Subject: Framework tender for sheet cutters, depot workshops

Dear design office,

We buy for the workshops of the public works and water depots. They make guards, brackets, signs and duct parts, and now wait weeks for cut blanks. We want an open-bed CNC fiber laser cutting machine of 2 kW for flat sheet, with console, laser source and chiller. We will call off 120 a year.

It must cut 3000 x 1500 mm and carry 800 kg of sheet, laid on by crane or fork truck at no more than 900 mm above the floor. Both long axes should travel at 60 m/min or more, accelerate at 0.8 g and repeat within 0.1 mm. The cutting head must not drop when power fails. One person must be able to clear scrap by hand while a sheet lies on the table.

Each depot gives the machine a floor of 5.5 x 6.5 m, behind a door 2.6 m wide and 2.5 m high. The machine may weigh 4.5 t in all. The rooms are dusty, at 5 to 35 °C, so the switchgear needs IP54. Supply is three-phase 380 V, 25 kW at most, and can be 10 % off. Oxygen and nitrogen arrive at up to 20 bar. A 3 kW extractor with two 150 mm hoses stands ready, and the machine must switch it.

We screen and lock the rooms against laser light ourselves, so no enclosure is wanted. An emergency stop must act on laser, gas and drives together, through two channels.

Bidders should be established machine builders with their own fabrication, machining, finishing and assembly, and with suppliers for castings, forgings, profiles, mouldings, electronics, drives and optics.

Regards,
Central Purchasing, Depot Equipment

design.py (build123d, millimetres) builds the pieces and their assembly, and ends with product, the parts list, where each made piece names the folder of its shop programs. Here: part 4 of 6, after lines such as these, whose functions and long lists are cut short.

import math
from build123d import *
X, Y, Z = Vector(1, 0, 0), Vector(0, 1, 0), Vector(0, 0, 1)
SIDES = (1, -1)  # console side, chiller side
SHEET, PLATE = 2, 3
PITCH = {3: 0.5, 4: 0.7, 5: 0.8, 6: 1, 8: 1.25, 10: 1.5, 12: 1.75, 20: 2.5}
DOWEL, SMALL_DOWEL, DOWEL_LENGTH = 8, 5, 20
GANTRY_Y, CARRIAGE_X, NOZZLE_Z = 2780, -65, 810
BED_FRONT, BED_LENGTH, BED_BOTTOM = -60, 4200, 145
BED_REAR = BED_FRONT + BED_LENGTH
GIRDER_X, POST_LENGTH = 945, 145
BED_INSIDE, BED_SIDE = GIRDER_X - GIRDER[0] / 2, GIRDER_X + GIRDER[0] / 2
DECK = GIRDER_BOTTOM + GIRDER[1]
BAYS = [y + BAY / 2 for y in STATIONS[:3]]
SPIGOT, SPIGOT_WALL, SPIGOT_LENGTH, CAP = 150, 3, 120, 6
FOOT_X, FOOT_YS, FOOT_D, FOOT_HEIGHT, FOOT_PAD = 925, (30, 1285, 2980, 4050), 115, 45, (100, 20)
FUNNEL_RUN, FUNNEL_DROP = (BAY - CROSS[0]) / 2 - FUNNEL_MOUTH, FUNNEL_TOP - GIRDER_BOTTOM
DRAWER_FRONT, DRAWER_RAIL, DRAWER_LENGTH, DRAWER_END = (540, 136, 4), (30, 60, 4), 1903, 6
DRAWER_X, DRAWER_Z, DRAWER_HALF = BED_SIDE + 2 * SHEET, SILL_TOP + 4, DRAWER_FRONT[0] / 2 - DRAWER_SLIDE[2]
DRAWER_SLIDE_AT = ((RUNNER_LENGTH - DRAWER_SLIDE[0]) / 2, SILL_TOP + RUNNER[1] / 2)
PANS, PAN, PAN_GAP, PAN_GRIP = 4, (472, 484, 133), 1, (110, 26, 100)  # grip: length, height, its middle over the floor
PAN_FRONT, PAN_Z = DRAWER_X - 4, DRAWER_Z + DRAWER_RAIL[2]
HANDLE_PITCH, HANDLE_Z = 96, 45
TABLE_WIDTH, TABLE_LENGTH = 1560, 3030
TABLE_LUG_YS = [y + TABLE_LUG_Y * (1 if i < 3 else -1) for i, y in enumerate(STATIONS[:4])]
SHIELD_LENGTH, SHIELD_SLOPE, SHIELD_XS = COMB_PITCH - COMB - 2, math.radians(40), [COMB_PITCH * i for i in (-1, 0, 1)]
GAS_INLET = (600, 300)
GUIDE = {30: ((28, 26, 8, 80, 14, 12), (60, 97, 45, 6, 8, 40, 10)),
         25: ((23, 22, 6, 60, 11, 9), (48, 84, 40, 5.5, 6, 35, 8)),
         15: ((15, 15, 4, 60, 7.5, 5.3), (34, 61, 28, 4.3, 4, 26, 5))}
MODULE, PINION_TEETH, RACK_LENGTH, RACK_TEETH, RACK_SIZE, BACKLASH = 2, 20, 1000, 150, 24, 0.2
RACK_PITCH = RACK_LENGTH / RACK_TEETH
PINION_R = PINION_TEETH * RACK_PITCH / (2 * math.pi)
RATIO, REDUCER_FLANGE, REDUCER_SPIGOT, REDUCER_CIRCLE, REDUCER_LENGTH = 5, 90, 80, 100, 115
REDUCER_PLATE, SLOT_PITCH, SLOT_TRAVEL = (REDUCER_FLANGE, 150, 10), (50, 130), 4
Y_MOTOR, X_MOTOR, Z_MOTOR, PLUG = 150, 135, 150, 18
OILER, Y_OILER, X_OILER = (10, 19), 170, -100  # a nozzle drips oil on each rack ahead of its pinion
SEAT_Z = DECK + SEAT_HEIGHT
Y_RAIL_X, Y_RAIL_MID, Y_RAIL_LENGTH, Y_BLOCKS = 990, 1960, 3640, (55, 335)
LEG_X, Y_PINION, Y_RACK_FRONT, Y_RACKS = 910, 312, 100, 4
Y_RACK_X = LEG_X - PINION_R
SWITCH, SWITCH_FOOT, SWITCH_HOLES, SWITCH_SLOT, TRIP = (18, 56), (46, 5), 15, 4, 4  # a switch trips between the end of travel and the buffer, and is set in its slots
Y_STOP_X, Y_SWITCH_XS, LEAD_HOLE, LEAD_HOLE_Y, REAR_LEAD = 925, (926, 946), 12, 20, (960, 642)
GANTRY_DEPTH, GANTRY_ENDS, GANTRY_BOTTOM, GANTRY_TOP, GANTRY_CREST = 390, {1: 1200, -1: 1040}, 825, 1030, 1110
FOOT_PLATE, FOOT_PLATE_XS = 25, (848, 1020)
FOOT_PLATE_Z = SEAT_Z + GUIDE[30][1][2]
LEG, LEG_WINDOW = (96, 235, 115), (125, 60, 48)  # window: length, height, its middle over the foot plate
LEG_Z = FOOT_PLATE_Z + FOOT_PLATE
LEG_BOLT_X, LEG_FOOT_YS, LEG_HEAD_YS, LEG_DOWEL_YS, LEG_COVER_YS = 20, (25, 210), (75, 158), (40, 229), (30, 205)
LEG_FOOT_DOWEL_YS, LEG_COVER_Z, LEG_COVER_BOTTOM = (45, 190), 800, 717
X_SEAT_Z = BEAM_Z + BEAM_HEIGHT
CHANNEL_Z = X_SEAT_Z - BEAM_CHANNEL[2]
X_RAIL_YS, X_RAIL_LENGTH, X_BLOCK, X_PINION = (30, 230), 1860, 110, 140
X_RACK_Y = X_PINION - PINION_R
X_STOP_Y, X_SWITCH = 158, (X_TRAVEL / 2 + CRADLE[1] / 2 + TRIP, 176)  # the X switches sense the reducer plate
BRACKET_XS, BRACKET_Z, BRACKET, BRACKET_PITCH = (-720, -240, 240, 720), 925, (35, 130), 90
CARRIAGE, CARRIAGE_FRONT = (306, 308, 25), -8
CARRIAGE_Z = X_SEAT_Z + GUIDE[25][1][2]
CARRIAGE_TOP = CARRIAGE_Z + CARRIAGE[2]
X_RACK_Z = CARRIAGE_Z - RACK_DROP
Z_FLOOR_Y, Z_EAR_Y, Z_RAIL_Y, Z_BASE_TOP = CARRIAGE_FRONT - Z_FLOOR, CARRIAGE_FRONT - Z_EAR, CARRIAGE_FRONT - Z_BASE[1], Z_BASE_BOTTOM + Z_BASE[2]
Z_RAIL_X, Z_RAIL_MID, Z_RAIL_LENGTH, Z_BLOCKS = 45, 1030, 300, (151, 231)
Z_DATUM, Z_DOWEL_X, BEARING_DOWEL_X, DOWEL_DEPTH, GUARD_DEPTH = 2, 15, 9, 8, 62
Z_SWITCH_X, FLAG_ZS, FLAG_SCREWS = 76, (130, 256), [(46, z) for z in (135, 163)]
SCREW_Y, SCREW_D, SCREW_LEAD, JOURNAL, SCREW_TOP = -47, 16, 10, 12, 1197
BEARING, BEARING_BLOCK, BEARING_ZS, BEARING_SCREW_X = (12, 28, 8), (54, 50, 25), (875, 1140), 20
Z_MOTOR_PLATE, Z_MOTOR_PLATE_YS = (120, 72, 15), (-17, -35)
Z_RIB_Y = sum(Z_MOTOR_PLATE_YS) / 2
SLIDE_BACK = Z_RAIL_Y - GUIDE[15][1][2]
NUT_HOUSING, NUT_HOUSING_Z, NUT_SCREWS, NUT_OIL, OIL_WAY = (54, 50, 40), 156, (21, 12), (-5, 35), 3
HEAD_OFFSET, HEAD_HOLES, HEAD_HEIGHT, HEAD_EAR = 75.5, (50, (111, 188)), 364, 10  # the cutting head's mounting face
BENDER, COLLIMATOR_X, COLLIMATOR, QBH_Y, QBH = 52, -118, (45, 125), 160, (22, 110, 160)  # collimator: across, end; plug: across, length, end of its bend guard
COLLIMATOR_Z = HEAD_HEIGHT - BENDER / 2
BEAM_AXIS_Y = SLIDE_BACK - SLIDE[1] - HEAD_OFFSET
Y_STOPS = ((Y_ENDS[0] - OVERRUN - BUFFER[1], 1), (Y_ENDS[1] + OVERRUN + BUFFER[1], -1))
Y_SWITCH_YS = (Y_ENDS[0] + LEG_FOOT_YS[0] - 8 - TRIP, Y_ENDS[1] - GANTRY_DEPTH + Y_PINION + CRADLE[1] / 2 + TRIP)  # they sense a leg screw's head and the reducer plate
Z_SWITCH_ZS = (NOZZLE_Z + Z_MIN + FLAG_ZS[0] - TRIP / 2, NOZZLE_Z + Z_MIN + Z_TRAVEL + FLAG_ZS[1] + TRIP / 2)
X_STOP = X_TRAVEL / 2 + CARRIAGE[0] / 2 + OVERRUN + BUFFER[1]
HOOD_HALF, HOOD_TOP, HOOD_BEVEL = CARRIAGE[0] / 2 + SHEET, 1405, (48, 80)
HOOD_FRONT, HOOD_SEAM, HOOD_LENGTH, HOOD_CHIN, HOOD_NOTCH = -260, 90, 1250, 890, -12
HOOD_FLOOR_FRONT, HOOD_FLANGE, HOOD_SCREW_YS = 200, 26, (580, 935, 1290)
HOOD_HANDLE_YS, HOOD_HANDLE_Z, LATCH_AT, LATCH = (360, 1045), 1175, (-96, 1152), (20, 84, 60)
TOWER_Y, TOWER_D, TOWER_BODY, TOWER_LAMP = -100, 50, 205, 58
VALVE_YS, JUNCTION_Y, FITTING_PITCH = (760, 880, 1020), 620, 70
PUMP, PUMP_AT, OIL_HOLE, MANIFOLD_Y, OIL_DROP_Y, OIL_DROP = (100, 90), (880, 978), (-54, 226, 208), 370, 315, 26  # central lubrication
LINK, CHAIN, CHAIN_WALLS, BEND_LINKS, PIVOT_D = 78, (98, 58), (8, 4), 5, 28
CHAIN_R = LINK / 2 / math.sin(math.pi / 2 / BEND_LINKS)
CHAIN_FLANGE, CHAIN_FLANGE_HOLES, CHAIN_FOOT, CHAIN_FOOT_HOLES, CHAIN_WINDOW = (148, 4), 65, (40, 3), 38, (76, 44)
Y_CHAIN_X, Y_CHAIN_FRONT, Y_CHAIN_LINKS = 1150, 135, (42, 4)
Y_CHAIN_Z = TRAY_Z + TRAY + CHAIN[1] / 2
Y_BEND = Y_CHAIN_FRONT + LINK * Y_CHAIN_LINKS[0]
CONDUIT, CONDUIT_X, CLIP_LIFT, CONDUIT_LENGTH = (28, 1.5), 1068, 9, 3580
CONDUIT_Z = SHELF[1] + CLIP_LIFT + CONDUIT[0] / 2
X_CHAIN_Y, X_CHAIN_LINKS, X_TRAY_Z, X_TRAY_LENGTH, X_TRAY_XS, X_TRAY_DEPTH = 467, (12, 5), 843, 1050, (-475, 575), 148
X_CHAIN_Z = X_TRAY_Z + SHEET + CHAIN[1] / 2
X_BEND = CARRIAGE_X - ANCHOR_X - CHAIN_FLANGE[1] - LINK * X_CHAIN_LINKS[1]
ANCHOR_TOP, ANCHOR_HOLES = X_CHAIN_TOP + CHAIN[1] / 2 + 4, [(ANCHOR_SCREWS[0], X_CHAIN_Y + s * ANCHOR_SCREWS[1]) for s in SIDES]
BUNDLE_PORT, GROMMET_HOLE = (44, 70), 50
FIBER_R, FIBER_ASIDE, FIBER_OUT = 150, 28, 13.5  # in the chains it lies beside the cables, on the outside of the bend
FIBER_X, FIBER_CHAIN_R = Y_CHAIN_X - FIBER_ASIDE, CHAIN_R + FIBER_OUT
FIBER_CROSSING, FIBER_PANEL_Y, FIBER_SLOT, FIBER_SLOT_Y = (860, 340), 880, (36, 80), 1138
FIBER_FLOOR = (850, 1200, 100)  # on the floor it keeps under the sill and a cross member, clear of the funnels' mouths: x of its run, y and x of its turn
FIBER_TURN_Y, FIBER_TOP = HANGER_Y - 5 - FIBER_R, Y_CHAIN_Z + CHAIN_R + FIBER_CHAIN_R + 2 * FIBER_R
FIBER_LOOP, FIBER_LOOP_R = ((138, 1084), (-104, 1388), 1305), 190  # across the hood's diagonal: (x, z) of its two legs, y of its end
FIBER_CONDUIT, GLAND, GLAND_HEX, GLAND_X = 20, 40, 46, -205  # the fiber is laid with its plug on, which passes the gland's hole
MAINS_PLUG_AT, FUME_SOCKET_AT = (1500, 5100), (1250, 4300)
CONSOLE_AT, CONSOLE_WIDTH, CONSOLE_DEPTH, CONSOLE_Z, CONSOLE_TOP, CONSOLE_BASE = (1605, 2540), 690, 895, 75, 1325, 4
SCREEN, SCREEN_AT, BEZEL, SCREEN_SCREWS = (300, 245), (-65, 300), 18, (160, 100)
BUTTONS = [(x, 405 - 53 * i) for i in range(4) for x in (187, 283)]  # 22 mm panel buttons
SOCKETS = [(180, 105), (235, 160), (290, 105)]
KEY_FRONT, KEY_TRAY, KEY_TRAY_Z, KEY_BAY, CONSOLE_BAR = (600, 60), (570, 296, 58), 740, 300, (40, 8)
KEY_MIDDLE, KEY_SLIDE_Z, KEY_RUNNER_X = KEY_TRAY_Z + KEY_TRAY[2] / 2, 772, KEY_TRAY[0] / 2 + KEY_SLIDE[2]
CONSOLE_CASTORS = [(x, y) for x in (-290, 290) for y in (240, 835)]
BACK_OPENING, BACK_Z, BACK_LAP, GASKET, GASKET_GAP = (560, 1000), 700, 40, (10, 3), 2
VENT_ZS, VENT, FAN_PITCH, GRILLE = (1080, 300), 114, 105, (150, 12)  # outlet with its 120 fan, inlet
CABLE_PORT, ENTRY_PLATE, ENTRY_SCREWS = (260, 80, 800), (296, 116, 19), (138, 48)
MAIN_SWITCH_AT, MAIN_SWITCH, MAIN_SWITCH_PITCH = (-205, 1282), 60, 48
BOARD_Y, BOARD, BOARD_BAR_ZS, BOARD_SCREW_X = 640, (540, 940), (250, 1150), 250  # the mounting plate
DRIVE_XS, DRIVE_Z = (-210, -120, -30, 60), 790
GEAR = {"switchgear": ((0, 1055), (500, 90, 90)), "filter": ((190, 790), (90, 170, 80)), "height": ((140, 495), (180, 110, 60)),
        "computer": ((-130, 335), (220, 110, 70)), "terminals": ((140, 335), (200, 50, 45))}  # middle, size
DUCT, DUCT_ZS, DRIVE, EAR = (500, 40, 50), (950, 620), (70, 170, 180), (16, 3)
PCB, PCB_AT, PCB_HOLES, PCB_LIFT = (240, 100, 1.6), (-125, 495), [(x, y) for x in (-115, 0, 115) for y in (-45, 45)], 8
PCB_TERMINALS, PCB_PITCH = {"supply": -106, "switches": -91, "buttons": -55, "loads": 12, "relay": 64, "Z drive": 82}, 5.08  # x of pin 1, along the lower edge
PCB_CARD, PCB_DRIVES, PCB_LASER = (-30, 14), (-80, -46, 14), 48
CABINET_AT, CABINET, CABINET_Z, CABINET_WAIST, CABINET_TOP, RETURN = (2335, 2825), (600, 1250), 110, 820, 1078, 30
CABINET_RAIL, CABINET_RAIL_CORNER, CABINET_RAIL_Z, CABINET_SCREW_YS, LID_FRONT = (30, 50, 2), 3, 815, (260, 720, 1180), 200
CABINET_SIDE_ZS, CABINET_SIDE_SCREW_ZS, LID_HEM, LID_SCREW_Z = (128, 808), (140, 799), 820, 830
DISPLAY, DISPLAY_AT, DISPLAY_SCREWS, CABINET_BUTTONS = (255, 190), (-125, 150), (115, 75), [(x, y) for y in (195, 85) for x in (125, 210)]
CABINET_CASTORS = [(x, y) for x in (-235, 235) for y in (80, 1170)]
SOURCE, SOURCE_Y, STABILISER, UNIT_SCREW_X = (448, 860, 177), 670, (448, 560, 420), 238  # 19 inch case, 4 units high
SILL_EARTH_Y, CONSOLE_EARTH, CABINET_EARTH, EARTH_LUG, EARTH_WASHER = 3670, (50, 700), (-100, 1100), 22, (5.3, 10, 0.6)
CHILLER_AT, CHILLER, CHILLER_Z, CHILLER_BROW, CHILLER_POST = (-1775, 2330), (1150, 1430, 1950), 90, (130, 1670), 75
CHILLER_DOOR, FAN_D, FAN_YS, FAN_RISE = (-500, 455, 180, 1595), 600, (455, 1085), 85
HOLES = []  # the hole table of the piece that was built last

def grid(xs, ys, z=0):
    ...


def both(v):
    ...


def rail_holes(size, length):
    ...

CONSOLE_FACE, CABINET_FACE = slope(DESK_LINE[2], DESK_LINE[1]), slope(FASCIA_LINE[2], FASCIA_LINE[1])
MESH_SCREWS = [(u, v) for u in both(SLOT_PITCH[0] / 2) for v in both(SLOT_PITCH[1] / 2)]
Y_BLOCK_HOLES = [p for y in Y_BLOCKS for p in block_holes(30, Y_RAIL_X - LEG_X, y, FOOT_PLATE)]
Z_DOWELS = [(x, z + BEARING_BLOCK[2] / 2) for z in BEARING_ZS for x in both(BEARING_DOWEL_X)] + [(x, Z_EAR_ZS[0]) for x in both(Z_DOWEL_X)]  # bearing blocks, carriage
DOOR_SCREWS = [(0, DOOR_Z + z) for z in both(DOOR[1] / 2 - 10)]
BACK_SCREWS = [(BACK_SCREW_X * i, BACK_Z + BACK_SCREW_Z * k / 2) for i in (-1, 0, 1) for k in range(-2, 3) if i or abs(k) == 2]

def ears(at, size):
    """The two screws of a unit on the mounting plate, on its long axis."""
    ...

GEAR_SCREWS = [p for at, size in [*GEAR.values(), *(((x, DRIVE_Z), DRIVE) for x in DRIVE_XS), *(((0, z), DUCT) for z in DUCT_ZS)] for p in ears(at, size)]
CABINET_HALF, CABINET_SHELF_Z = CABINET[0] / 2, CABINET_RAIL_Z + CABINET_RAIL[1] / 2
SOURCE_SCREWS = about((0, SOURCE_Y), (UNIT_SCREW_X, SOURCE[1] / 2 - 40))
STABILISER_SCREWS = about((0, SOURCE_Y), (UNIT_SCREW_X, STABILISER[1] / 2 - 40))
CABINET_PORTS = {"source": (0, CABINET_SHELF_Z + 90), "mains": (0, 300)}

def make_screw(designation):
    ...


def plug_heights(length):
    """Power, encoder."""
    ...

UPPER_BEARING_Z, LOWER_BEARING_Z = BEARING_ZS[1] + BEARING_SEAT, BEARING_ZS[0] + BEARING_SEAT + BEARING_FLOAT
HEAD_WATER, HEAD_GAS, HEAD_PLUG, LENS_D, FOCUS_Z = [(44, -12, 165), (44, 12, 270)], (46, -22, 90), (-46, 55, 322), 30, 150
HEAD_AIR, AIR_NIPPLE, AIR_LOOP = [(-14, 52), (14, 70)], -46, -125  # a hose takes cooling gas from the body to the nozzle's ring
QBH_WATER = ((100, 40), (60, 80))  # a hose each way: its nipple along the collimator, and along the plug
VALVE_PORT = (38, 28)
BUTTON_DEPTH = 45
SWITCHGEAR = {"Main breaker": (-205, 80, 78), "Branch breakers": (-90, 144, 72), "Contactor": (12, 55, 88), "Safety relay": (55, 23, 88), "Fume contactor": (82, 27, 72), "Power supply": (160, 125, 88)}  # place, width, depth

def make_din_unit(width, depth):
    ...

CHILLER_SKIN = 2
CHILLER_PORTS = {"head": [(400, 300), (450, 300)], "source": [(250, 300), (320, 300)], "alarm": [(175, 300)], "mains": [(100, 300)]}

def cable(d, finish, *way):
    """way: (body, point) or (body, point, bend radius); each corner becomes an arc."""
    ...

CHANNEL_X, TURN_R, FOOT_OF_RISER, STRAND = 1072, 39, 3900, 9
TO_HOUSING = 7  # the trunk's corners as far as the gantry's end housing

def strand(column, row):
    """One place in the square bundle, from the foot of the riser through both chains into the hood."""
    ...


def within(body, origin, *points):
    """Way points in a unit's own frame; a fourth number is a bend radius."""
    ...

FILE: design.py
def harness():
    console = lambda *p: within("bed", CONSOLE_AT, *p)
    cabinet = lambda *p: within("bed", CABINET_AT, *p)
    chiller = lambda *p: within("bed", CHILLER_AT, *p)
    bed = lambda *p: within("bed", (0, 0, 0), *p)
    gantry = lambda *p: within("gantry", (0, GANTRY_Y, 0), *p)
    hood = lambda *p: within("carriage", (CARRIAGE_X, GANTRY_Y, 0), *p)
    head = lambda *p: within("slide", (CARRIAGE_X, GANTRY_Y + BEAM_AXIS_Y, NOZZLE_Z), *p)
    power, data, signal, earth = "#d9701e rubber", "#2f8a4a rubber", "black rubber", "#9ab82a rubber"
    water, oil, gas, fiber, armour = "#e8e8e0 plastic", "#d8c890 plastic", "#2a62c8 plastic", "#e8c51c plastic", "#3a3c40 plastic"
    face, port, floor = BOARD_Y + PLATE, CABLE_PORT[2], CARRIAGE_TOP + SHEET
    board_bottom, drive_bottom = PCB_AT[1] - PCB[1] / 2, DRIVE_Z - DRIVE[1] / 2
    board_top, gear_x = board_bottom + PCB[1], lambda name: SWITCHGEAR[name][0]
    terminal = lambda name, pin: PCB_AT[0] - PCB_TERMINALS[name] - PCB_PITCH * (pin - 1)  # the board faces the console's back
    cables = []

    def from_console(column, row, x, y, z):
        """Down from a unit at x, y, z, out through the base and over the floor to the riser."""
        foot, lane, low = strand(column, row)[0][1], -100 + 11 * (4 * row + column), 6 + STRAND * column
        out = port + 28 * (column % 1)
        drop = [(x, y, z), (x, y, z - 45), (lane, out, min(z - 150, 300))] if y > 760 else [(x, y, z), (x, y, z - 30), (x, port - 20, z - 30), (lane, out, 200)]
        return console(*drop, (lane, out, low), (lane, foot.Y - CONSOLE_AT[1], low)) + bed((foot.X, foot.Y, low))

    def in_hood(s, x):
        """Where a strand, just inside the hood, reaches x."""
        return (x, s[-1][1].Y - GANTRY_Y, s[-1][1].Z)

    # Servo drives to their motors: Y right, Y left, X, Z; the Z power cable carries the brake's pair.
    y_plugs = [FOOT_PLATE_Z + REDUCER_LENGTH + z for z in plug_heights(Y_MOTOR)]
    x_plugs = [CARRIAGE_Z + REDUCER_LENGTH + z for z in plug_heights(X_MOTOR)]
    z_plugs = [Z_BASE_TOP + Z_MOTOR_PLATE[2] + z for z in plug_heights(Z_MOTOR)]
    tip = 40 + PLUG
    for i, (d, finish) in enumerate(((7, power), (6, data))):
        for axis, drive in enumerate(DRIVE_XS):
            s, start = strand(axis, i), from_console(axis, i, drive + 30 * i - 15, port, drive_bottom)
            up = s[TO_HOUSING - 1][1] - Vector(0, GANTRY_Y, 0)
            if axis == 0:
                z = y_plugs[i]
                end = s[1:TO_HOUSING] + gantry((up.X, up.Y, z), (up.X, Y_PINION, z), (LEG_X + tip, Y_PINION, z))
            elif axis == 1:
                z = y_plugs[i]
                end = s[1:TO_HOUSING] + gantry((up.X, up.Y, z), (up.X, 370, z), (850, 370, z), (780, 340, z), (-770, 340, z), (-815, Y_PINION, z), (tip - LEG_X, Y_PINION, z))
            elif axis == 2:
                p = in_hood(s, 0)
                end = s[1:-1] + hood(p, (0, p[1], x_plugs[i]), (0, X_PINION + tip, x_plugs[i]))
            else:
                p = in_hood(s, 88)
                end = s[1:-1] + hood(p, (88, p[1], z_plugs[i]), (88, SCREW_Y, z_plugs[i]), (30 + PLUG, SCREW_Y, z_plugs[i]))
            cables.append(cable(d, finish, *start, *end))

    # Terminal board to the X limit switches.
    for column, side in enumerate(SIDES):
        s, x, z = strand(column, 2), side * X_SWITCH[0], CHANNEL_Z + 19 - 5 * column
        up = s[TO_HOUSING - 1][1] - Vector(0, GANTRY_Y, 0)
        lane = [(up.X, up.Y, z), (up.X, 194, z), (x + 70, 194, z), (x + 40, X_SWITCH[1], z), (x + SWITCH[0] / 2, X_SWITCH[1], z)]
        cables.append(cable(4, signal, *from_console(column, 2, terminal("switches", 6 - column), face + 16, board_bottom), *s[1:TO_HOUSING], *gantry(*lane)))

    # To the junction box in the hood: valves and lamps from the board; the nozzle's gap and the Z limit switches from the height controller; focus and gas pressure from the computer;
    # 24 V and 0 V for focus motor and gas regulator from the terminal strip.
    under_gear = lambda name, x: (GEAR[name][0][0] + x, face + 30, GEAR[name][0][1] - GEAR[name][1][1] / 2)
    for d, finish, place, start, x in ((7, signal, (2, 2), (terminal("loads", 4.5), face + 16, board_bottom), 0), (5, data, (3, 2), under_gear("height", 30), 14), (4, data, (2.5, 0.5), under_gear("computer", 20), -14),
                                       (5.5, signal, (2.5, 1.5), under_gear("terminals", 30), 21)):
        s = strand(*place)
        p = in_hood(s, x)
        cables.append(cable(d, finish, *from_console(*place, *start), *s[1:-1], *hood(p, (x, JUNCTION_Y - 40, p[2]))))

    # Terminal board to the Y limit switches: the front one's lead runs in the conduit, the rear one's comes in over the girder.
    (front_x, rear_x), (front_y, rear_y), (lane, z), behind_bed = Y_SWITCH_XS, Y_SWITCH_YS, REAR_LEAD, BED_REAR + CAP + 25
    ends = (bed((CONDUIT_X + 40, FOOT_OF_RISER + 60, 3), (CONDUIT_X + 40, FOOT_OF_RISER + 60, CONDUIT_Z), (CONDUIT_X, FOOT_OF_RISER + 60, CONDUIT_Z), (CONDUIT_X, LEAD_HOLE_Y, CONDUIT_Z),
                (Y_STOP_X, LEAD_HOLE_Y, CONDUIT_Z), (Y_STOP_X, LEAD_HOLE_Y, z), (lane, LEAD_HOLE_Y + 16, z), (lane, front_y, z), (front_x + SWITCH[0] / 2, front_y, z)),
            bed((BED_SIDE - 10, behind_bed, 3), (BED_SIDE - 10, behind_bed, z), (lane, behind_bed, z), (lane, rear_y + 60, z), (rear_x, rear_y + 35, z), (rear_x, rear_y + SWITCH[0] / 2, z)))
    for i, end in enumerate(ends):
        x, lane = terminal("switches", 3 + i), 100 + 6 * i
        start = console((x, face + 16, board_bottom), (x, face + 16, board_bottom - 30), (x, port - 20, board_bottom - 30), (lane, port, 250), (lane, port, 3), (lane, end[0][1].Y - CONSOLE_AT[1], 3))
        cables.append(cable(4, signal, *start, *end))

    # The fiber, from the source to the head's socket; as far as the Y chain a two-part corrugated conduit of PA6 V0 is closed round it. It bends on 150 or more where it lies still,
    # and on 140 in the chains. In the hood it makes a free loop of R190, and comes forward in a long S that takes up the Z stroke.
    (y, high), r, bend, z, low = FIBER_CROSSING, FIBER_R, FIBER_CHAIN_R, CABINET_PORTS["source"][1], FIBER_CONDUIT / 2 + 1
    y_run, x_run, lane = Y_CHAIN_Z - FIBER_OUT, X_CHAIN_Z - FIBER_OUT, X_CHAIN_Y + FIBER_ASIDE
    y_bend, x_bend = Y_BEND - GANTRY_Y + bend, X_BEND - CARRIAGE_X - bend
    (out_x, out_z), (back_x, back_z), loop_y = FIBER_LOOP
    run_x, turn_y, turn_x = FIBER_FLOOR
    turn_r = (turn_y - y) / 2
    sheathed = (cabinet((GLAND_X, 1490, z, 200), (GLAND_X, 1490, low, 200), (GLAND_X, 1950, low, 200))
                + bed((run_x, CABINET_AT[1] + 1950, low, 200), (run_x, turn_y, low, 200), (turn_x, turn_y, low, turn_r), (turn_x, y, low, turn_r))
                + bed((420, y, low, 200), (700, y, high, 200), (FIBER_X, y, high, r), (FIBER_X, y + 200, high, r), (FIBER_X, y + 300, y_run, r)))
    cables.append(cable(FIBER_CONDUIT, armour, *cabinet((GLAND_X, CABINET[1] + 8, z)), *sheathed, *bed((FIBER_X, y + 380, y_run))))
    cables.append(cable(7, fiber, *cabinet((GLAND_X, SOURCE_Y + SOURCE[1] / 2, z)), *sheathed,
                        *gantry((FIBER_X, y_bend, y_run, bend), (FIBER_X, y_bend, y_run + 2 * bend, bend), (FIBER_X, FIBER_TURN_Y, y_run + 2 * bend, r), (FIBER_X, FIBER_TURN_Y, FIBER_TOP, r),
                                (FIBER_X, lane, FIBER_TOP, r), (820, lane, FIBER_TOP, 200), (620, lane, 925, 200), (430, lane, x_run, 200)),
                        *hood((x_bend, lane, x_run, bend), (x_bend, lane, x_run + 2 * bend, bend), (out_x, lane, x_run + 2 * bend, 200), (out_x, 950, out_z, 400),
                              (out_x, loop_y, out_z, FIBER_LOOP_R), (back_x, loop_y, back_z, FIBER_LOOP_R), (back_x, 950, back_z, 400)),
                        *head((COLLIMATOR_X, QBH_Y + QBH[2] + 100, COLLIMATOR_Z, 400), (COLLIMATOR_X, QBH_Y + QBH[2], COLLIMATOR_Z))))

    # The head's water goes on through the fiber's plug, there and back.
    for i, (nipple, along) in enumerate(QBH_WATER):
        top = HEAD_HEIGHT + 22 + 10 * i
        cables.append(cable(6, water, *head((COLLIMATOR_X, nipple, HEAD_HEIGHT), (COLLIMATOR_X, nipple, top), (COLLIMATOR_X, QBH_Y + along, top), (COLLIMATOR_X, QBH_Y + along, HEAD_HEIGHT))))

    # Cooling water for the head, there and back.
    for i, ((x, z), (hx, hy, hz)) in enumerate(zip(CHILLER_PORTS["head"], HEAD_WATER)):
        s = strand(i, 3)
        foot, p, rear, lane = s[0][1], in_hood(s, 108 + 9 * i), 4450 + 12 * i, 108 + 9 * i
        cables.append(cable(6, water, *chiller((x, CHILLER[1] + 25, z), (x, CHILLER[1] + 120, z, 60), (x, CHILLER[1] + 120, 4, 60), (x, rear - CHILLER_AT[1], 4, 100)),
                            *bed((foot.X, rear, 4, 100), (foot.X, foot.Y, 4, 60)), *s[1:-1],
                            *hood(p, (lane, p[1], 1300), (lane, BEAM_AXIS_Y + hy, 1300), (hx, BEAM_AXIS_Y + hy, 1300)), *head((hx, hy, hz))))

    # Oxygen and nitrogen: inlet, valve, pressure regulator, head. Hoses and head are ordered for 25 bar.
    z = floor + VALVE_PORT[1]
    for i, y in enumerate(VALVE_YS[:2]):
        s = strand(2 + i, 3)
        foot, p, x, rear = s[0][1], in_hood(s, -75 - 12 * i), GAS_INLET[0] + 24 * i - 12, 4330 + 12 * i
        cables.append(cable(8, gas, *bed((x, BED_REAR + CAP + SHEET + 25, GAS_INLET[1] - 30), (x, BED_REAR + CAP + SHEET + 25, 5, 60), (x, rear, 5, 60), (foot.X, rear, 5, 60), (foot.X, foot.Y, 5, 60)),
                            *s[1:-1], *hood(p, (p[0], y, z), (10 - VALVE_PORT[0], y, z))))
        inlet = VALVE_YS[2] - 12 + 24 * (1 - i)
        cables.append(cable(8, gas, *hood((VALVE_PORT[0] - 10, y, z), (85 - 15 * i, y, z), (85 - 15 * i, inlet, z), (27, inlet, z))))
    hx, hy, hz = HEAD_GAS
    cables.append(cable(8, gas, *hood((0, VALVE_YS[2], floor + 90), (0, VALVE_YS[2], 1270), (132, VALVE_YS[2], 1270), (132, BEAM_AXIS_Y + hy - 14, 1270), (75, BEAM_AXIS_Y + hy - 14, 1270)),
                        *head((75, hy - 14, hz + 70), (hx, hy, hz + 30), (hx, hy, hz))))
    cables.append(cable(6, gas, *head((AIR_NIPPLE, *HEAD_AIR[0]), (AIR_LOOP, *HEAD_AIR[0]), (AIR_LOOP, *HEAD_AIR[1]), (AIR_NIPPLE, *HEAD_AIR[1]))))

    # Junction box to valves, Z limit switches, signal tower and head.
    top = floor + 80
    for i, y in enumerate(VALVE_YS):
        lift, x = top + 50 + 8 * i, -18 + 6 * i
        cables.append(cable(4, signal, *hood((x, JUNCTION_Y + 25, top), (x, JUNCTION_Y + 25, lift), (-8, y - 8, lift), (-8, y - 8, floor + (90 if i == 2 else 95)))))
    for i, z in enumerate(Z_SWITCH_ZS):
        x, lift = 100 + 6 * i, 1225 + 8 * i
        cables.append(cable(4, signal, *hood((10 + 8 * i, JUNCTION_Y, top), (10 + 8 * i, JUNCTION_Y, lift), (x, JUNCTION_Y - 60, lift), (x + 6, -40, lift), (x + 6, -40, z), (Z_SWITCH_X + SWITCH[0] / 2, -40, z))))
    cables.append(cable(4, signal, *hood((-10, JUNCTION_Y - 10, top), (-10, JUNCTION_Y - 10, 1345), (-50, 300, 1345), (-50, TOWER_Y, 1345), (0, TOWER_Y, 1345), (0, TOWER_Y, HOOD_TOP - 12))))
    hx, hy, hz = HEAD_PLUG
    cables.append(cable(6, signal, *hood((-15, JUNCTION_Y - 25, top), (-15, JUNCTION_Y - 25, 1320), (-100, 350, 1320), (-100, BEAM_AXIS_Y + hy, 1320), (hx, BEAM_AXIS_Y + hy, 1320)), *head((hx, hy, hz))))

    # Mains to the main switch and on to the main breaker; from the branch breakers to laser cabinet and chiller.
    gear_z, gear_y = GEAR["switchgear"][0][1] + 45, face + 40
    (sx, sz), sy = MAIN_SWITCH_AT, CONSOLE_DEPTH - SHEET - MAIN_SWITCH
    cables.append(cable(22, signal, *console((sx - 10, sy + 25, sz - MAIN_SWITCH / 2), (sx - 10, sy + 25, 330), (-105, port + 20, 190), (-105, port + 20, 12, 67), (-105, 1600, 12)),
                        *within("bed", MAINS_PLUG_AT, (0, -200, 12, 100), (0, -100, 50, 100), (0, 0, 50))))
    cables.append(cable(16, signal, *console((sx, sy, sz), (sx, gear_y, sz), (sx, gear_y, gear_z))))
    for x, d, lane, rise, out, far, end in ((-135, 14, 300, 80, 70, 1750, cabinet((100, 1500, 8), (100, 1500, 300), (100, SOURCE_Y + STABILISER[1] / 2, 300))),
                                            (-81, 12, 320, 100, 88, 1600, bed((1700, 4600, 7, 100), (CHILLER_AT[0] + 100, 4600, 7, 100))
                                             + chiller((100, CHILLER[1] + 150, 7), (100, CHILLER[1] + 150, 300), (100, CHILLER[1] + 25, 300)))):
        low = d / 2 + 1
        cables.append(cable(d, signal, *console((x, gear_y, gear_z), (x, gear_y, gear_z + rise), (lane, 790, gear_z + rise), (lane, 790, 330), (out, port + 20, 190), (out, port + 20, low), (out, far, low)), *end))

    # The fume contactor: its coil from the board, and its line to the socket for the works' extractor.
    x, pin, gear_low = gear_x("Fume contactor"), terminal("loads", 9), gear_z - 90
    cables.append(cable(4, signal, *console((x, face + 40, gear_low), (x, face + 40, gear_low - 30), (132, face + 88, gear_low - 30), (132, face + 88, 433), (pin, face + 88, 433), (pin, face + 60, 405), (pin, face + 16, 405), (pin, face + 16, board_bottom))))
    cables.append(cable(10, signal, *console((x, gear_y, gear_z), (x, gear_y, gear_z + 60), (280, 770, gear_z + 60), (280, 770, 330), (116, port + 20, 190), (116, port + 20, 6), (116, 1500, 6)),
                        *within("bed", FUME_SOCKET_AT, (0, -260, 6), (0, -130, 6, 100), (0, -60, 36, 100), (0, 0, 36))))

    # Earth: from the mains cable to the terminal strip; from there to the console's base and the bed's sill; from the stabiliser to the cabinet's floor.
    cables.append(cable(7, earth, *console((sx + 18, sy + 15, sz - MAIN_SWITCH / 2), (sx + 18, sy + 15, 400), (105, sy + 15, 400), (105, face + 35, 400), (105, face + 35, 360))))
    lug, (x, y), z = EARTH_WASHER[2] + 3, CONSOLE_EARTH, CONSOLE_Z + CONSOLE_BASE
    cables.append(cable(5, earth, *console((x + 60, face + 35, 310), (x + 60, y, 200), (x + 60, y, z + lug), (x + EARTH_LUG, y, z + lug))))
    y = SILL_EARTH_Y - 80
    cables.append(cable(6, earth, *console((62, face + 38, 310), (62, face + 38, 240), (40, port - 22, 180), (40, port - 22, 4), (40, y - CONSOLE_AT[1], 4)),
                        *bed((GIRDER_X, y, 4), (GIRDER_X, y, BED_BOTTOM - lug), (GIRDER_X, SILL_EARTH_Y - EARTH_LUG, BED_BOTTOM - lug))))
    (x, y), z = CABINET_EARTH, CABINET_Z + PLATE + lug
    cables.append(cable(5, earth, *cabinet((x, SOURCE_Y + STABILISER[1] / 2, 200), (x, y - 80, 200), (x, y - 80, z), (x, y - EARTH_LUG, z))))

    # Oil: the pump's 24 V; its lines to the two Y racks and the four Y blocks, and through the X chain to the manifold for the four X blocks.
    s, (px, pz), under = strand(0.5, 0.5), PUMP_AT, PUMP_AT[1] - PUMP[0] / 2
    turn = s[TO_HOUSING + 1][1] - Vector(0, GANTRY_Y, 0)
    cables.append(cable(4, signal, *from_console(0.5, 0.5, 80, face + 16, 310), *s[1:TO_HOUSING + 2], *gantry((px + 15, turn.Y, turn.Z), (px + 15, turn.Y, under))))
    s = strand(1.5, 1.5)
    cables.append(cable(4, oil, *gantry((px - 15, X_CHAIN_Y, under), (px - 15, X_CHAIN_Y, X_CHAIN_Z)), *s[TO_HOUSING + 2:-1], *hood(in_hood(s, -20), (-20, 425, floor + 18), (-20, MANIFOLD_Y + 20, floor + 18))))
    for side in SIDES:
        x, lane, low = side * (LEG_X + OIL_HOLE[0]), 310 - 5 * side, FOOT_PLATE_Z - 8
        ends = [[(x, y, 770), (x, y, low), (side * Y_RAIL_X, y, low), (side * Y_RAIL_X, block_y + way * GUIDE[30][1][1] / 2, low)] for block_y, way in zip(Y_BLOCKS, (1, -1)) for y in [OIL_HOLE[1] - 2.2 * way]]
        to_rack = [(x, OIL_HOLE[2], 780), (x, OIL_HOLE[2], low), (x, Y_OILER, low), (side * (Y_RACK_X - OILER[0] / 2), Y_OILER, low)]
        for i, end in enumerate([to_rack, *ends]):
            y, z = 267 + 5 * i, pz + 30 - 5 * i
            cables.append(cable(4, oil, *gantry((px + 12 - 3 * side, GANTRY_DEPTH + SHEET, z), (px + 12 - 3 * side, lane, z), (x, lane, z), (x, y, z), (x, y, 815), *end)))
        for i in (0, 1):
            x, low, end = side * (3 + 5 * i), CARRIAGE_Z - 8, side * (X_BLOCK - GUIDE[25][1][1] / 2)
            past = [] if i else [(x, 200, low), (side * 85, 200, low), (side * 85, 70, low), (side * 40, 70, low)]
            cables.append(cable(4, oil, *hood((x, MANIFOLD_Y - 20, floor + 18), (x, OIL_DROP_Y, floor + 18), (x, OIL_DROP_Y, low), *past, (x if i else side * 40, X_RAIL_YS[i], low), (end, X_RAIL_YS[i], low))))

    # From the manifold also to the X rack, the ball nut and the upper Z blocks, whose oil runs down the rails to the lower ones.
    low, top, lane, nut_z = CARRIAGE_Z - 8, floor + 30, SLIDE_BACK + 6, NUT_HOUSING_Z + NUT_OIL[1]
    slide = lambda *p: within("slide", (CARRIAGE_X, GANTRY_Y, NOZZLE_Z), *p)
    cables.append(cable(3, oil, *hood((0, MANIFOLD_Y - 20, floor + 25), (0, OIL_DROP_Y + 6, floor + 25), (0, OIL_DROP_Y + 6, low - 5), (0, 195, low - 5), (-88, 195, low - 5),
                                      (X_OILER, 190, low), (X_OILER, X_RACK_Y + OILER[0] / 2, low))))
    block_top = Z_BLOCKS[1] + GUIDE[15][1][1] / 2
    to_nut = [(-68, lane, nut_z), (-38, lane, nut_z), (-33, SCREW_Y + NUT_OIL[0], nut_z, 9), (-NUT_HOUSING[0] / 2, SCREW_Y + NUT_OIL[0], nut_z)]
    for outlet, end in ((-20, to_nut), *((12 * s, [(63.5 * s, lane, block_top + 25), (57 * s, lane, block_top)]) for s in SIDES)):
        x = end[0][0]
        cables.append(cable(3, oil, *hood((outlet, MANIFOLD_Y, top), (outlet, MANIFOLD_Y, 1200), (x, 250, 1255), (x, lane, 1255)), *slide(*end)))

    # In the console: contactor, filter, drives; 24 V; motion card, height controller; screen, buttons, fan.
    (fx, fz), (_, fh, _) = GEAR["filter"]
    x = gear_x("Contactor")
    cables.append(cable(8, signal, *console((x, face + 60, gear_low), (x, face + 60, gear_low - 45), (fx, face + 60, gear_low - 45), (fx, face + 60, fz + fh / 2))))
    for i, x in enumerate(DRIVE_XS):
        y = face + 70
        cables.append(cable(6, signal, *console((fx - 30 + 8 * i, y, fz + fh / 2), (fx - 30 + 8 * i, y, fz + fh / 2 + 50 - 7 * i), (x, y + 20, fz + fh / 2 + 50 - 7 * i), (x, y + 20, DRIVE_Z + DRIVE[1] / 2))))
        source = (GEAR["height"][0][0] - 60, GEAR["height"][0][1] + 55) if i == 3 else (PCB_AT[0] - PCB_DRIVES[i] - PCB_PITCH, board_top)
        cables.append(cable(5, data, *console((source[0], face + 20, source[1]), (source[0], face + 20, 575), (source[0], face + 90, 575), (x, face + 90, 670), (x, face + 90, drive_bottom))))
    cables.append(cable(5, signal, *console((160, face + 60, gear_low), (160, face + 60, gear_low - 25), (290, face + 60, gear_low - 25), (290, face + 30, 410), (200, face + 30, 410), (200, face + 30, 360))))
    cables.append(cable(5, signal, *console((70, face + 20, 360), (70, face + 20, 415), (terminal("supply", 1.5), face + 16, 415), (terminal("supply", 1.5), face + 16, board_bottom))))
    x, pin = gear_x("Safety relay"), terminal("relay", 1.5)
    cables.append(cable(4, signal, *console((x, face + 60, gear_low), (x, face + 60, gear_low - 20), (120, face + 75, gear_low - 20), (120, face + 75, 425), (pin, face + 75, 425), (pin, face + 16, 425), (pin, face + 16, board_bottom))))
    cables.append(cable(5, signal, *console((140, face + 30, 360), (140, face + 30, 440))))
    cables.append(cable(5, signal, *console((40, face + 25, 335), (-20, face + 25, 335))))
    cables.append(cable(6, data, *console((PCB_AT[0], face + 45, 390), (PCB_AT[0], face + 45, PCB_AT[1] + PCB_CARD[1]), (PCB_AT[0], face + 19, PCB_AT[1] + PCB_CARD[1]))))
    # Ethernet from the computer to the height controller; the Z drive's brake and alarm contacts to the board.
    cables.append(cable(6, data, *console((-30, face + 38, 390), (-30, face + 38, 470), (50, face + 38, 470))))
    x, pin = DRIVE_XS[3], terminal("Z drive", 2)
    cables.append(cable(4, signal, *console((x, face + 110, drive_bottom), (x, face + 110, 425), (pin, face + 110, 425), (pin, face + 16, 425), (pin, face + 16, board_bottom))))
    back = lambda at, depth: tuple(CONSOLE_FACE.from_local_coords((*at, -depth)))
    cables.append(cable(6, signal, *console((-200, face + 35, 280), (-200, face + 35, 205), (-300, face + 35, 205), (-300, face + 35, 900), (-300, 600, 960), back(SCREEN_AT, 80), back(SCREEN_AT, 45))))
    # The stop button to the safety relay, the key and the push buttons to the board, the USB sockets to the computer.
    for i, at in enumerate(BUTTONS + SOCKETS):
        x, y, relay = 285 + 5 * i, face + 25, gear_x("Safety relay")
        if i == 0:
            end = [(x, y, 1000), (x, y, gear_z + 40), (relay, y, gear_z + 40), (relay, y, gear_z)]
        elif at in BUTTONS:
            pin, lane = terminal("buttons", 8.5 if i == 1 else 9 - i), face + 78 - 4 * i
            end = [(x, y, 800 - 6 * i), (x, y, 480), (x, lane, 407), (pin, lane, 407), (pin, face + 16, 407), (pin, face + 16, board_bottom)]
        else:
            socket, lane = -40 - 15 * (i - len(BUTTONS)), face + 50 + 5 * (i - len(BUTTONS))
            end = [(x, y, 800 - 6 * i), (x, y, 340), (x, lane, 262), (socket, lane, 262), (socket, lane, 280)]
        cables.append(cable(3, signal, *console(back(at, BUTTON_DEPTH), back(at, BUTTON_DEPTH + 20), (x, 615, back(at, BUTTON_DEPTH + 20)[2] - 70), *end)))
    cables.append(cable(3, signal, *console((200, face + 40, gear_z), (200, face + 40, gear_z + 25), (100, CONSOLE_DEPTH - 20, gear_z + 25), (60, CONSOLE_DEPTH - 20, gear_z + 25))))

    # Laser cabinet: stabiliser to source, control from the console, panel, cooling water and the chiller's alarm.
    z, rear = CABINET_PORTS["source"][1], SOURCE_Y + SOURCE[1] / 2
    cables.append(cable(12, signal, *cabinet((180, SOURCE_Y + STABILISER[1] / 2, 450), (180, 1195, 450), (180, 1195, z), (180, rear, z))))
    x = PCB_AT[0] - PCB_LASER - PCB_PITCH
    cables.append(cable(7, signal, *console((x, face + 16, board_top), (x, face + 16, board_top + 30), (x, port - 30, board_top + 30), (55, port - 20, 250), (55, port - 20, 5), (55, 1700, 5)),
                        *cabinet((-40, 1450, 5), (-40, 1400, z), (-40, rear, z))))
    behind = lambda at, depth: tuple(CABINET_FACE.from_local_coords((*at, -depth)))
    # The safety relay's two cables to the cabinet, each with two channels: to the source's interlock, and to the cabinet's stop button.
    stop, relay = CABINET_BUTTONS[1], gear_x("Safety relay")
    to_stop = cabinet((150, 1420, 4), (150, 1400, z), (150, 1215, z), (262, 1215, z), (262, LID_FRONT, z), behind(stop, BUTTON_DEPTH + 18), behind(stop, BUTTON_DEPTH))
    for i, end in enumerate((cabinet((-80, 1420, 4), (-80, 1400, z), (-80, rear, z)), to_stop)):
        x, y, lane = relay - 5 + 10 * i, port - 17 - 12 * i, 150 + 10 * i
        cables.append(cable(5, "#e6c21a rubber", *console((x, face + 48, gear_low), (x, face + 48, gear_low - 24), (113, y, gear_low - 24), (113, y, 4), (lane, y, 4), (lane, 1660 - 10 * i, 4)), *end))
    for at in [*(at for at in CABINET_BUTTONS if at != stop), DISPLAY_AT]:
        x, _, high = behind(at, BUTTON_DEPTH + 18)
        cables.append(cable(3, signal, *cabinet(behind(at, BUTTON_DEPTH), behind(at, BUTTON_DEPTH + 18), (x, SOURCE_Y - SOURCE[1] / 2, max(high, CABINET_SHELF_Z + 15)))))
    for i, (x, high) in enumerate(CHILLER_PORTS["source"]):
        y, u = 4520 + 25 * i, 40 + 60 * i
        cables.append(cable(16, water, *chiller((x, CHILLER[1] + 25, high), (x, CHILLER[1] + 140, high), (x, CHILLER[1] + 140, 9), (x, y - CHILLER_AT[1], 9, 100)),
                            *cabinet((u, y - CABINET_AT[1], 9, 100), (u, 1370, 9), (u, 1370, z), (u, rear, z))))
    (x, high), y = CHILLER_PORTS["alarm"][0], 4570
    cables.append(cable(5, signal, *chiller((x, CHILLER[1] + 25, high), (x, CHILLER[1] + 130, high), (x, CHILLER[1] + 130, 3), (x, y - CHILLER_AT[1], 3, 100)),
                        *cabinet((0, y - CABINET_AT[1], 3, 100), (0, 1390, 3), (0, 1390, z), (0, rear, z))))
    return cables


# ======================================================================== Parts list
S235, DC01, AL, AL_SHEET = "mild steel S235", "steel DC01", "aluminium 6061-T6", "aluminium 5052-H32"
RED, DARK, GREY, BLACK, ZINC, BRIGHT = "#e8231e paint", "#303136 paint", "#74787e paint", "black plastic", "zinc steel", "steel"
PIECES, PLACES, BODIES = {}, {}, {"bed": []}


def enter(name, shape, places, on, entry):
    """Enters a piece in the parts list, and gives its copies. on: their body, or one body for each."""
    PIECES[name], PLACES[name] = entry, places
    for i, body in enumerate([on] * len(places) if isinstance(on, str) else on, 1):
        if body != "bed":
            BODIES.setdefault(body, []).append(f"{name}-{i}")
    HOLES.clear()
    return [place * shape for place in places]


def made(name, shape, places, material, finish, on="bed"):
    return enter(name, shape, places, on, {"folder": name.lower().replace(" ", "_"), "material": material, "finish": finish})


def bought(name, shape, places, what, material, finish, grams=None, on="bed", **more):
    threads = [{"male": h["kind"] == "stud", "d": h["d"], "pitch": h.get("pitch") or PITCH[h["d"]], "from": list(h["at"]), "to": list(h["at"] + h["along"] * h["depth"])}
               for h in HOLES if h["kind"] in ("tap", "stud")]
    extra = {k: v for k, v in (("grams", grams), ("threads", threads)) if v}
    return enter(name, shape, places, on, {"bought": what, "material": material, "finish": finish, **extra, **more})


def standard(name, shape, places, designation, on="bed"):
    return enter(name, shape, places, on, {"bought": designation})


def screws(name, designation, places, on="bed"):
    return standard(name, make_screw(designation), places, designation, on)


def seats(points, out, frame=Pos()):
    """Places whose z points out of a face."""
    return [frame * Location(Plane(origin=p, z_dir=out)) for p in points]


def on_each(frames, places):
    return [frame * place for frame in frames for place in places]


def every(name, *numbers):
    return [f"{name}-{i}" for i in numbers or range(1, len(PLACES[name]) + 1)]


def share(name, part, parts):
    """The copies that belong to one of several like groups."""
    count = len(PLACES[name]) // parts
    return every(name)[part * count:(part + 1) * count]


def place_of(copy):
    name, _, number = copy.rpartition("-")
    return PLACES[name][int(number) - 1]


def put(copies, way=Z, travel=300):
    return [{"put": every(copies) if isinstance(copies, str) else copies, "from": [round(v, 4) for v in Vector(way).normalized()], "travel": travel}]


def by_way(copies, *moves):
    """moves: from the place outward."""
    return [{"put": copies, "path": [[round(v, 2) for v in Vector(move)] for move in moves]}]


def in_turn(copies, way=Z, travel=300):
    return [step for copy in (every(copies) if isinstance(copies, str) else copies) for step in put([copy], way, travel)]


def drive(copies, travel=60, sign=1):
    """Screws, nuts and the like: each comes along its own axis."""
    ways = {}
    for copy in every(copies) if isinstance(copies, str) else copies:
        ways.setdefault(tuple(round(v, 4) + 0.0 for v in Plane(place_of(copy)).z_dir * sign), []).append(copy)
    return [step for way, some in ways.items() for step in put(some, way, travel)]


def group(name, steps, way=Z, travel=400):
    return [{"group": name, "steps": steps}] + put([f"@{name}"], way, travel)


def joins(kind, *pairs):
    return [[a, b, kind] for a, b in pairs]


def nearest(copy, name):
    return min(every(name), key=lambda other: (place_of(other).position - place_of(copy).position).length)


if __name__ == "__main__":
    HALF_TURN, FLIP = Rot(0, 0, 180), Rot(0, 180, 0)
    GANTRY = Pos(0, GANTRY_Y, 0)
    HOOD = GANTRY * Pos(CARRIAGE_X, 0, 0)
    SCREW = HOOD * Pos(0, SCREW_Y, 0)
    HEAD = HOOD * Pos(0, BEAM_AXIS_Y, NOZZLE_Z)
    SLIDE_AT = HOOD * Pos(0, SLIDE_BACK, NOZZLE_Z)
    CONSOLE, LASER, COOLER = Pos(*CONSOLE_AT, 0), Pos(*CABINET_AT, 0), Pos(*CHILLER_AT, 0)
    facing = lambda side: Rot(0, 0, 90 - 90 * side)  # +x toward that side
    flipped = lambda side: Rot(0, 0, 0) if side > 0 else HALF_TURN
    out_of = lambda side, x, yzs, frame=Pos(): seats([(side * x, y, z) for y, z in yzs], side * X, frame)
    on_sides = lambda x, yzs, frame=Pos(): out_of(1, x, yzs, frame) + out_of(-1, x, yzs, frame)

    feet = [Pos(s * FOOT_X, y, 0) for s in SIDES for y in FOOT_YS]
    table_lugs = [Pos(s * TABLE_WIDTH / 2, y, DECK) * flipped(s) for y in TABLE_LUG_YS for s in SIDES]
    end_shields = [Pos(x, y, 0) * flipped(s) for y, s in zip((0, TABLE_LENGTH), SIDES) for x in SHIELD_XS]
    funnel_tilt = math.degrees(math.atan2(FUNNEL_DROP, FUNNEL_RUN))
    pans = [Pos(PAN_FRONT - PAN[0] / 2 - (PAN[0] + PAN_GAP) * i, y, PAN_Z) for y in BAYS for i in range(PANS)]
    slide_pair = lambda middle, half: [middle * turn * Pos(0, -half, 0) for turn in (Rot(), Rot(180, 0, 0))]
    drawer_slides = [p for y in BAYS for p in slide_pair(Pos(DRAWER_SLIDE_AT[0], y, DRAWER_SLIDE_AT[1]), DRAWER_FRONT[0] / 2)]
    key_slides = slide_pair(CONSOLE * Pos(0, (KEY_BAY + SHEET) / 2, KEY_SLIDE_Z) * Rot(0, 0, -90), KEY_RUNNER_X)
    drawers = [f"drawer {i + 1}" for i in range(len(BAYS))]
    y_rails = [Pos(s * Y_RAIL_X, Y_RAIL_MID, SEAT_Z) for s in SIDES]
    x_rails = [GANTRY * Pos(0, y, X_SEAT_Z) * Rot(0, 0, 90) for y in X_RAIL_YS]
    z_rails = [HOOD * Pos(x, Z_RAIL_Y, Z_RAIL_MID) * Rot(90, 0, 0) for x in both(Z_RAIL_X)]

    foot_dowels = [Pos(0, y, DOWEL_LENGTH / 2) * FLIP for y in LEG_FOOT_DOWEL_YS]
    beam_dowels = [Pos(0, y, LEG[2] - DOWEL_LENGTH / 2) for y in LEG_DOWEL_YS]
    z_diamonds = [HOOD * Location(Plane(origin=(x, CARRIAGE_FRONT + depth, z), x_dir=Z, z_dir=-Y)) for (x, z), depth in zip(Z_DOWELS[1::2], (0, 0, DOWEL_DEPTH))]  # bearing blocks, carriage
    z_diamonds += [HOOD * Location(Plane(origin=(Z_RAIL_X, Z_RIB_Y, Z_BASE_TOP - DOWEL_DEPTH), x_dir=Y, z_dir=Z))]  # motor plate
    rail_screws = lambda size, length: [Pos(0, y, GUIDE[size][0][1] - GUIDE[size][0][5]) for y in rail_holes(size, length)]
    racks = [Pos(s * Y_RACK_X, Y_RACK_FRONT + RACK_LENGTH * (i + (s < 0)), SEAT_Z) * flipped(s) for s in SIDES for i in range(Y_RACKS)]
    racks += [GANTRY * Pos(RACK_LENGTH * i, X_RACK_Y, X_RACK_Z) * Rot(0, 0, 90) for i in (0, 1)]
    stops = [Pos(s * Y_STOP_X, y, DECK) * Rot(0, 0, -90 * way) for s in SIDES for y, way in Y_STOPS] + [GANTRY * Pos(s * X_STOP, X_STOP_Y, CHANNEL_Z) * flipped(s) for s in SIDES]
    on_stops = ["bed"] * 4 + ["gantry"] * 2
    switches = [Pos(x, y, DECK) for x, y in zip(Y_SWITCH_XS, Y_SWITCH_YS)] + [GANTRY * Pos(s * X_SWITCH[0], X_SWITCH[1], CHANNEL_Z) * Rot(0, 0, 90) for s in SIDES]
    switches += [HOOD * Pos(Z_SWITCH_X, Z_EAR_Y, z) * Rot(90, 0, 0) for z in Z_SWITCH_ZS]
    on_switches = ["bed"] * 2 + ["gantry"] * 2 + ["carriage"] * 2
    legs = [GANTRY * Pos(s * LEG_X, 0, LEG_Z) for s in SIDES]
    times = lambda bodies, count: [body for body in bodies for _ in range(count)]

    # The three rack drives: right Y, left Y, X. Each pinion is turned into its rack's teeth.
    AXES = ("Y right", "Y left", "X")
    reducers = [GANTRY * Pos(s * LEG_X, Y_PINION, FOOT_PLATE_Z) for s in SIDES] + [HOOD * Pos(0, X_PINION, CARRIAGE_Z) * Rot(0, 0, 90)]
    meshing = [1 + int((GANTRY_Y + Y_PINION - Y_RACK_FRONT) // RACK_LENGTH) + i for i in (0, Y_RACKS)] + [2 * Y_RACKS + 1 + (CARRIAGE_X > 0)]
    along_rack = [(racks[i - 1].inverse() * r).position.Y for i, r in zip(meshing, reducers)]
    pinions = [r * turn * Rot(0, 0, math.degrees(y % RACK_PITCH / PINION_R)) for r, turn, y in zip(reducers, (Rot(), HALF_TURN, Rot()), along_rack)]
    motors = [r * Pos(0, 0, REDUCER_LENGTH) for r in reducers]
    carriers, on_pinions, on_rotors = ["gantry", "gantry", "carriage"], [f"{a} pinion" for a in AXES], [f"{a} rotor" for a in AXES]
    z_motor = SCREW * Pos(0, 0, Z_BASE_TOP + Z_MOTOR_PLATE[2])
    nut_top = SCREW * Pos(0, 0, NOZZLE_Z + NUT_HOUSING_Z + NUT_HOUSING[2])
    thrust = [SCREW * Pos(0, 0, UPPER_BEARING_Z + BEARING[2] * i) for i in (0, 1)]
    y_chain, x_chain = Pos(Y_CHAIN_X, Y_BEND, Y_CHAIN_Z), GANTRY * Pos(X_BEND, X_CHAIN_Y, X_CHAIN_Z) * Rot(0, 0, 90)
    chain_foot = lambda links: [Pos(x, -LINK * links - CHAIN_FOOT[0] / 2, CHAIN_FOOT[1] - CHAIN[1] / 2) for x in both(CHAIN_FOOT_HOLES)]
    chain_head = lambda links: seats([(x, -LINK * links, 2 * CHAIN_R) for x in both(CHAIN_FLANGE_HOLES)], Y)
    y_bellows = lambda y0, y1: [Pos(0, y0, 0), Pos(0, y1, 0) * HALF_TURN]
    hood_floor = HOOD * Pos(0, 0, CARRIAGE_TOP + SHEET)
    fittings = [hood_floor * Pos(0, y, 0) for y in (JUNCTION_Y, *VALVE_YS, MANIFOLD_Y)]
    pump = GANTRY * Pos(PUMP_AT[0], GANTRY_DEPTH + SHEET, PUMP_AT[1]) * Rot(-90, 0, 0)
    gas_inlet = Pos(GAS_INLET[0], BED_REAR + CAP + SHEET, GAS_INLET[1]) * Rot(-90, 0, 0)
    fitting_screws = [Pos(x, 0, 3) for x in both(FITTING_PITCH / 2)]
    latches = [HOOD * Location(Plane(origin=(s * HOOD_HALF, *LATCH_AT), x_dir=Y, z_dir=s * X)) for s in SIDES]
    key_tray = CONSOLE * Pos(0, SHEET + KEY_TRAY[1] / 2, KEY_TRAY_Z)
    handles = [Location(Plane(origin=(DRAWER_X + DRAWER_FRONT[2], y, DRAWER_Z + HANDLE_Z), x_dir=Y, z_dir=X)) for y in BAYS]
    handles += [HOOD * Location(Plane(origin=(HOOD_HALF, y, HOOD_HANDLE_Z), x_dir=Y, z_dir=X)) for y in HOOD_HANDLE_YS] + [CONSOLE * Pos(0, 0, KEY_MIDDLE) * Rot(90, 0, 0)]
    on_handles, handle_grips = drawers + ["carriage"] * 2 + ["keyboard tray"], [DRAWER_FRONT[2]] * len(BAYS) + [SHEET] * 2 + [2 * SHEET]
    along_arm = lambda y: HEAD * Pos(COLLIMATOR_X, y, COLLIMATOR_Z) * Rot(-90, 0, 0)
    gland = LASER * Pos(GLAND_X, CABINET[1], CABINET_PORTS["source"][1]) * Rot(-90, 0, 0)
    tower = HOOD * Pos(0, TOWER_Y, HOOD_TOP)
    console_face, laser_face = CONSOLE * Location(CONSOLE_FACE), LASER * Location(CABINET_FACE)
    buttons = [console_face * Pos(*at) for at in BUTTONS + SOCKETS] + [laser_face * Pos(*at) for at in CABINET_BUTTONS]
    monitor, display = console_face * Pos(*SCREEN_AT), laser_face * Pos(*DISPLAY_AT)
    from_behind = lambda half: [Pos(x, y, -SHEET) * FLIP for x in both(half[0]) for y in both(half[1])]
    on_plate = lambda at, lift=0: CONSOLE * Location(Plane(origin=(at[0], BOARD_Y + PLATE + lift, at[1]), x_dir=-X, z_dir=Y))
    din_screws = ears(*GEAR["switchgear"])
    din_unit = lambda name: (make_din_unit(*SWITCHGEAR[name][1:]), [on_plate((SWITCHGEAR[name][0], GEAR["switchgear"][0][1]))])
    small_castors = [CONSOLE * Pos(x, y, CONSOLE_Z) * HALF_TURN for x, y in CONSOLE_CASTORS]
    large_castors = [LASER * Pos(x, y, CABINET_Z) * HALF_TURN for x, y in CABINET_CASTORS]
    SMALL_WHEEL, LARGE_WHEEL = 55, 85
    earth_points = [Pos(GIRDER_X, SILL_EARTH_Y, BED_BOTTOM) * FLIP, CONSOLE * Pos(*CONSOLE_EARTH, CONSOLE_Z + CONSOLE_BASE) * Rot(0, 0, 90), LASER * Pos(*CABINET_EARTH, CABINET_Z + PLATE)]
    fans = [COOLER * Pos(0, y, CHILLER[2]) for y in FAN_YS]
    chiller_floor = COOLER * Pos(0, 0, CHILLER_Z + CHILLER_SKIN)
    SCREEN_PANE, DISPLAY_PANE = (SCREEN[0] + 6, SCREEN[1] + 6, (0, 0)), (62, 70, (22, -22))
    SHEET_SCREW, LONG_SHEET_SCREW = "TAPPING 4.8x9.5", "TAPPING 4.8x13"
    CABLES = harness()
    mesh_seats = on_each(reducers, [Pos(u, v, FOOT_PLATE + REDUCER_PLATE[2]) for u, v in MESH_SCREWS])
    y_block_seats = [GANTRY * Pos(s * (LEG_X + x), y, LEG_Z) for s in SIDES for x, y, _ in Y_BLOCK_HOLES]
    back_y = CONSOLE_DEPTH + GASKET_GAP
    grilles = [CONSOLE * Pos(0, back_y + SHEET, z) * Rot(-90, 0, 0) for z in VENT_ZS]
    main_switch = CONSOLE * Pos(MAIN_SWITCH_AT[0], CONSOLE_DEPTH, MAIN_SWITCH_AT[1]) * Rot(-90, 0, 0)
    entry_plate = CONSOLE * Pos(0, CABLE_PORT[2], CONSOLE_Z + CONSOLE_BASE)
    grommets = [(Pos(BED_SIDE + SHEET, FIBER_PANEL_Y, FIBER_CROSSING[1]) * Rot(0, 90, 0), "Right front panel-1"), (GANTRY * Pos(FIBER_X, FIBER_TURN_Y, GANTRY_BOTTOM + SHEET), "Right housing-1"),
                (GANTRY * Pos(FIBER_X - 5, GANTRY_DEPTH + SHEET, FIBER_TOP) * Rot(-90, 0, 0), "Back plate-1"),
                *((GANTRY * Pos(x, GANTRY_DEPTH - GROMMET_HOLE, BRACKET_Z) * Rot(0, 90, 0), f"Beam bracket-{i + 1}") for i, x in enumerate(BRACKET_XS))]

    # Machine screws in sheet run into self-clinching nuts.
    y_head_seats, x_head_seats = on_each([y_chain], chain_head(Y_CHAIN_LINKS[1])), on_each([x_chain], chain_head(X_CHAIN_LINKS[1]))
    anchor_seats = seats([(x, y, CARRIAGE_TOP - PLATE) for x, y in ANCHOR_HOLES], -Z, HOOD)
    back_plate_seats = seats([(x + 20, GANTRY_DEPTH + SHEET, BRACKET_Z + z) for x in BRACKET_XS for z in (0, BRACKET_PITCH / 2)], Y, GANTRY)
    hood_seats, fitting_seats = on_sides(HOOD_HALF, [(y, CARRIAGE_TOP + 16) for y in HOOD_SCREW_YS], HOOD), on_each(fittings, fitting_screws)
    door_seats = seats([(x, HOOD_FRONT - SHEET, z) for x, z in DOOR_SCREWS], -Y, HOOD)
    back_seats = seats([(x, back_y + SHEET, z) for x, z in BACK_SCREWS], Y, CONSOLE)
    grille_seats = on_each(grilles, seats(grid(both(FAN_PITCH / 2), both(FAN_PITCH / 2), GRILLE[1]), Z))
    entry_seats = seats(grid(both(ENTRY_SCREWS[0]), both(ENTRY_SCREWS[1]), ENTRY_PLATE[2]), Z, entry_plate)
    floor_seats = on_sides(CABINET_HALF, [(y, CABINET_SIDE_SCREW_ZS[0]) for y in CABINET_SCREW_YS], LASER)
    stabiliser_seats = [LASER * Pos(x, y, CABINET_Z + PLATE + 3) for x, y in STABILISER_SCREWS]
    source_seats = [LASER * Pos(x, y, CABINET_SHELF_Z + PLATE + 3) for x, y in SOURCE_SCREWS]
    clinch = {5: [("Chain hanger-1", "gantry", y_head_seats, CHAIN_FLANGE[1] + PLATE),  # sheet, its body, the screws' seats, from these to the sheet's far face
                  *((f"Beam bracket-{i + 1}", "gantry", back_plate_seats[2 * i:2 * i + 2], SHEET + PLATE) for i in range(len(BRACKET_XS))),
                  ("Hood floor-1", "carriage", hood_seats, 2 * SHEET), ("Hood floor-1", "carriage", fitting_seats, 3 + SHEET), ("Head front-1", "carriage", door_seats, 2 * SHEET),
                  ("Hood floor-1", "carriage", anchor_seats, PLATE + SHEET), ("Chain anchor-1", "carriage", x_head_seats, CHAIN_FLANGE[1] + PLATE),
                  ("Console frame-1", "bed", back_seats, 2 * SHEET + GASKET_GAP), ("Console base-1", "bed", entry_seats, ENTRY_PLATE[2] + CONSOLE_BASE), ("Console base-1", "bed", earth_points[1:2], CONSOLE_BASE),
                  ("Cabinet floor-1", "bed", floor_seats, SHEET + PLATE), ("Cabinet floor-1", "bed", stabiliser_seats, 3 + PLATE), ("Cabinet floor-1", "bed", earth_points[2:], PLATE),
                  ("Cabinet shelf-1", "bed", source_seats, 3 + PLATE)],
              4: [("Mounting plate-1", "bed", [on_plate(at) for at in GEAR_SCREWS], PLATE), ("Console back-1", "bed", grille_seats[4:], GRILLE[1] + SHEET)]}
    clinch_nuts = {d: [(sheet, body, seat * Pos(0, 0, -grip) * FLIP) for sheet, body, some, grip in rows for seat in some] for d, rows in clinch.items()}
    clinch_places, clinch_bodies = ({d: [nut[i] for nut in nuts] for d, nuts in clinch_nuts.items()} for i in (2, 1))

    GUIDE_30, GUIDE_25, GUIDE_15 = (f"linear ball guide HGH{size}CA, preloaded" for size in (30, 25, 15))
    GUIDE_25 += ", each rail hole within 0.2 of its place"
    RACK_SET, GEARBOX = "helical rack and pinion set, module 2, 20 teeth, hardened and ground", "planetary reducer 090, 5:1, 130 N m, 5 arcmin"
    SERVO = "AC servo motor {} with absolute encoder, 220 V, 3000 rpm"
    Y_SERVO, X_SERVO, Z_SERVO = SERVO.format("1 kW, 3.2 N m"), SERVO.format("750 W, 2.4 N m"), SERVO.format("400 W, 1.27 N m, 24 V brake,")
    BALL_SCREW, CUTTING_HEAD = "ball screw 1610 with flanged nut, ends and oil hole to order", "2 kW fiber cutting head, QBH, with two 90 degree beam benders and focus servo motor 24 V"
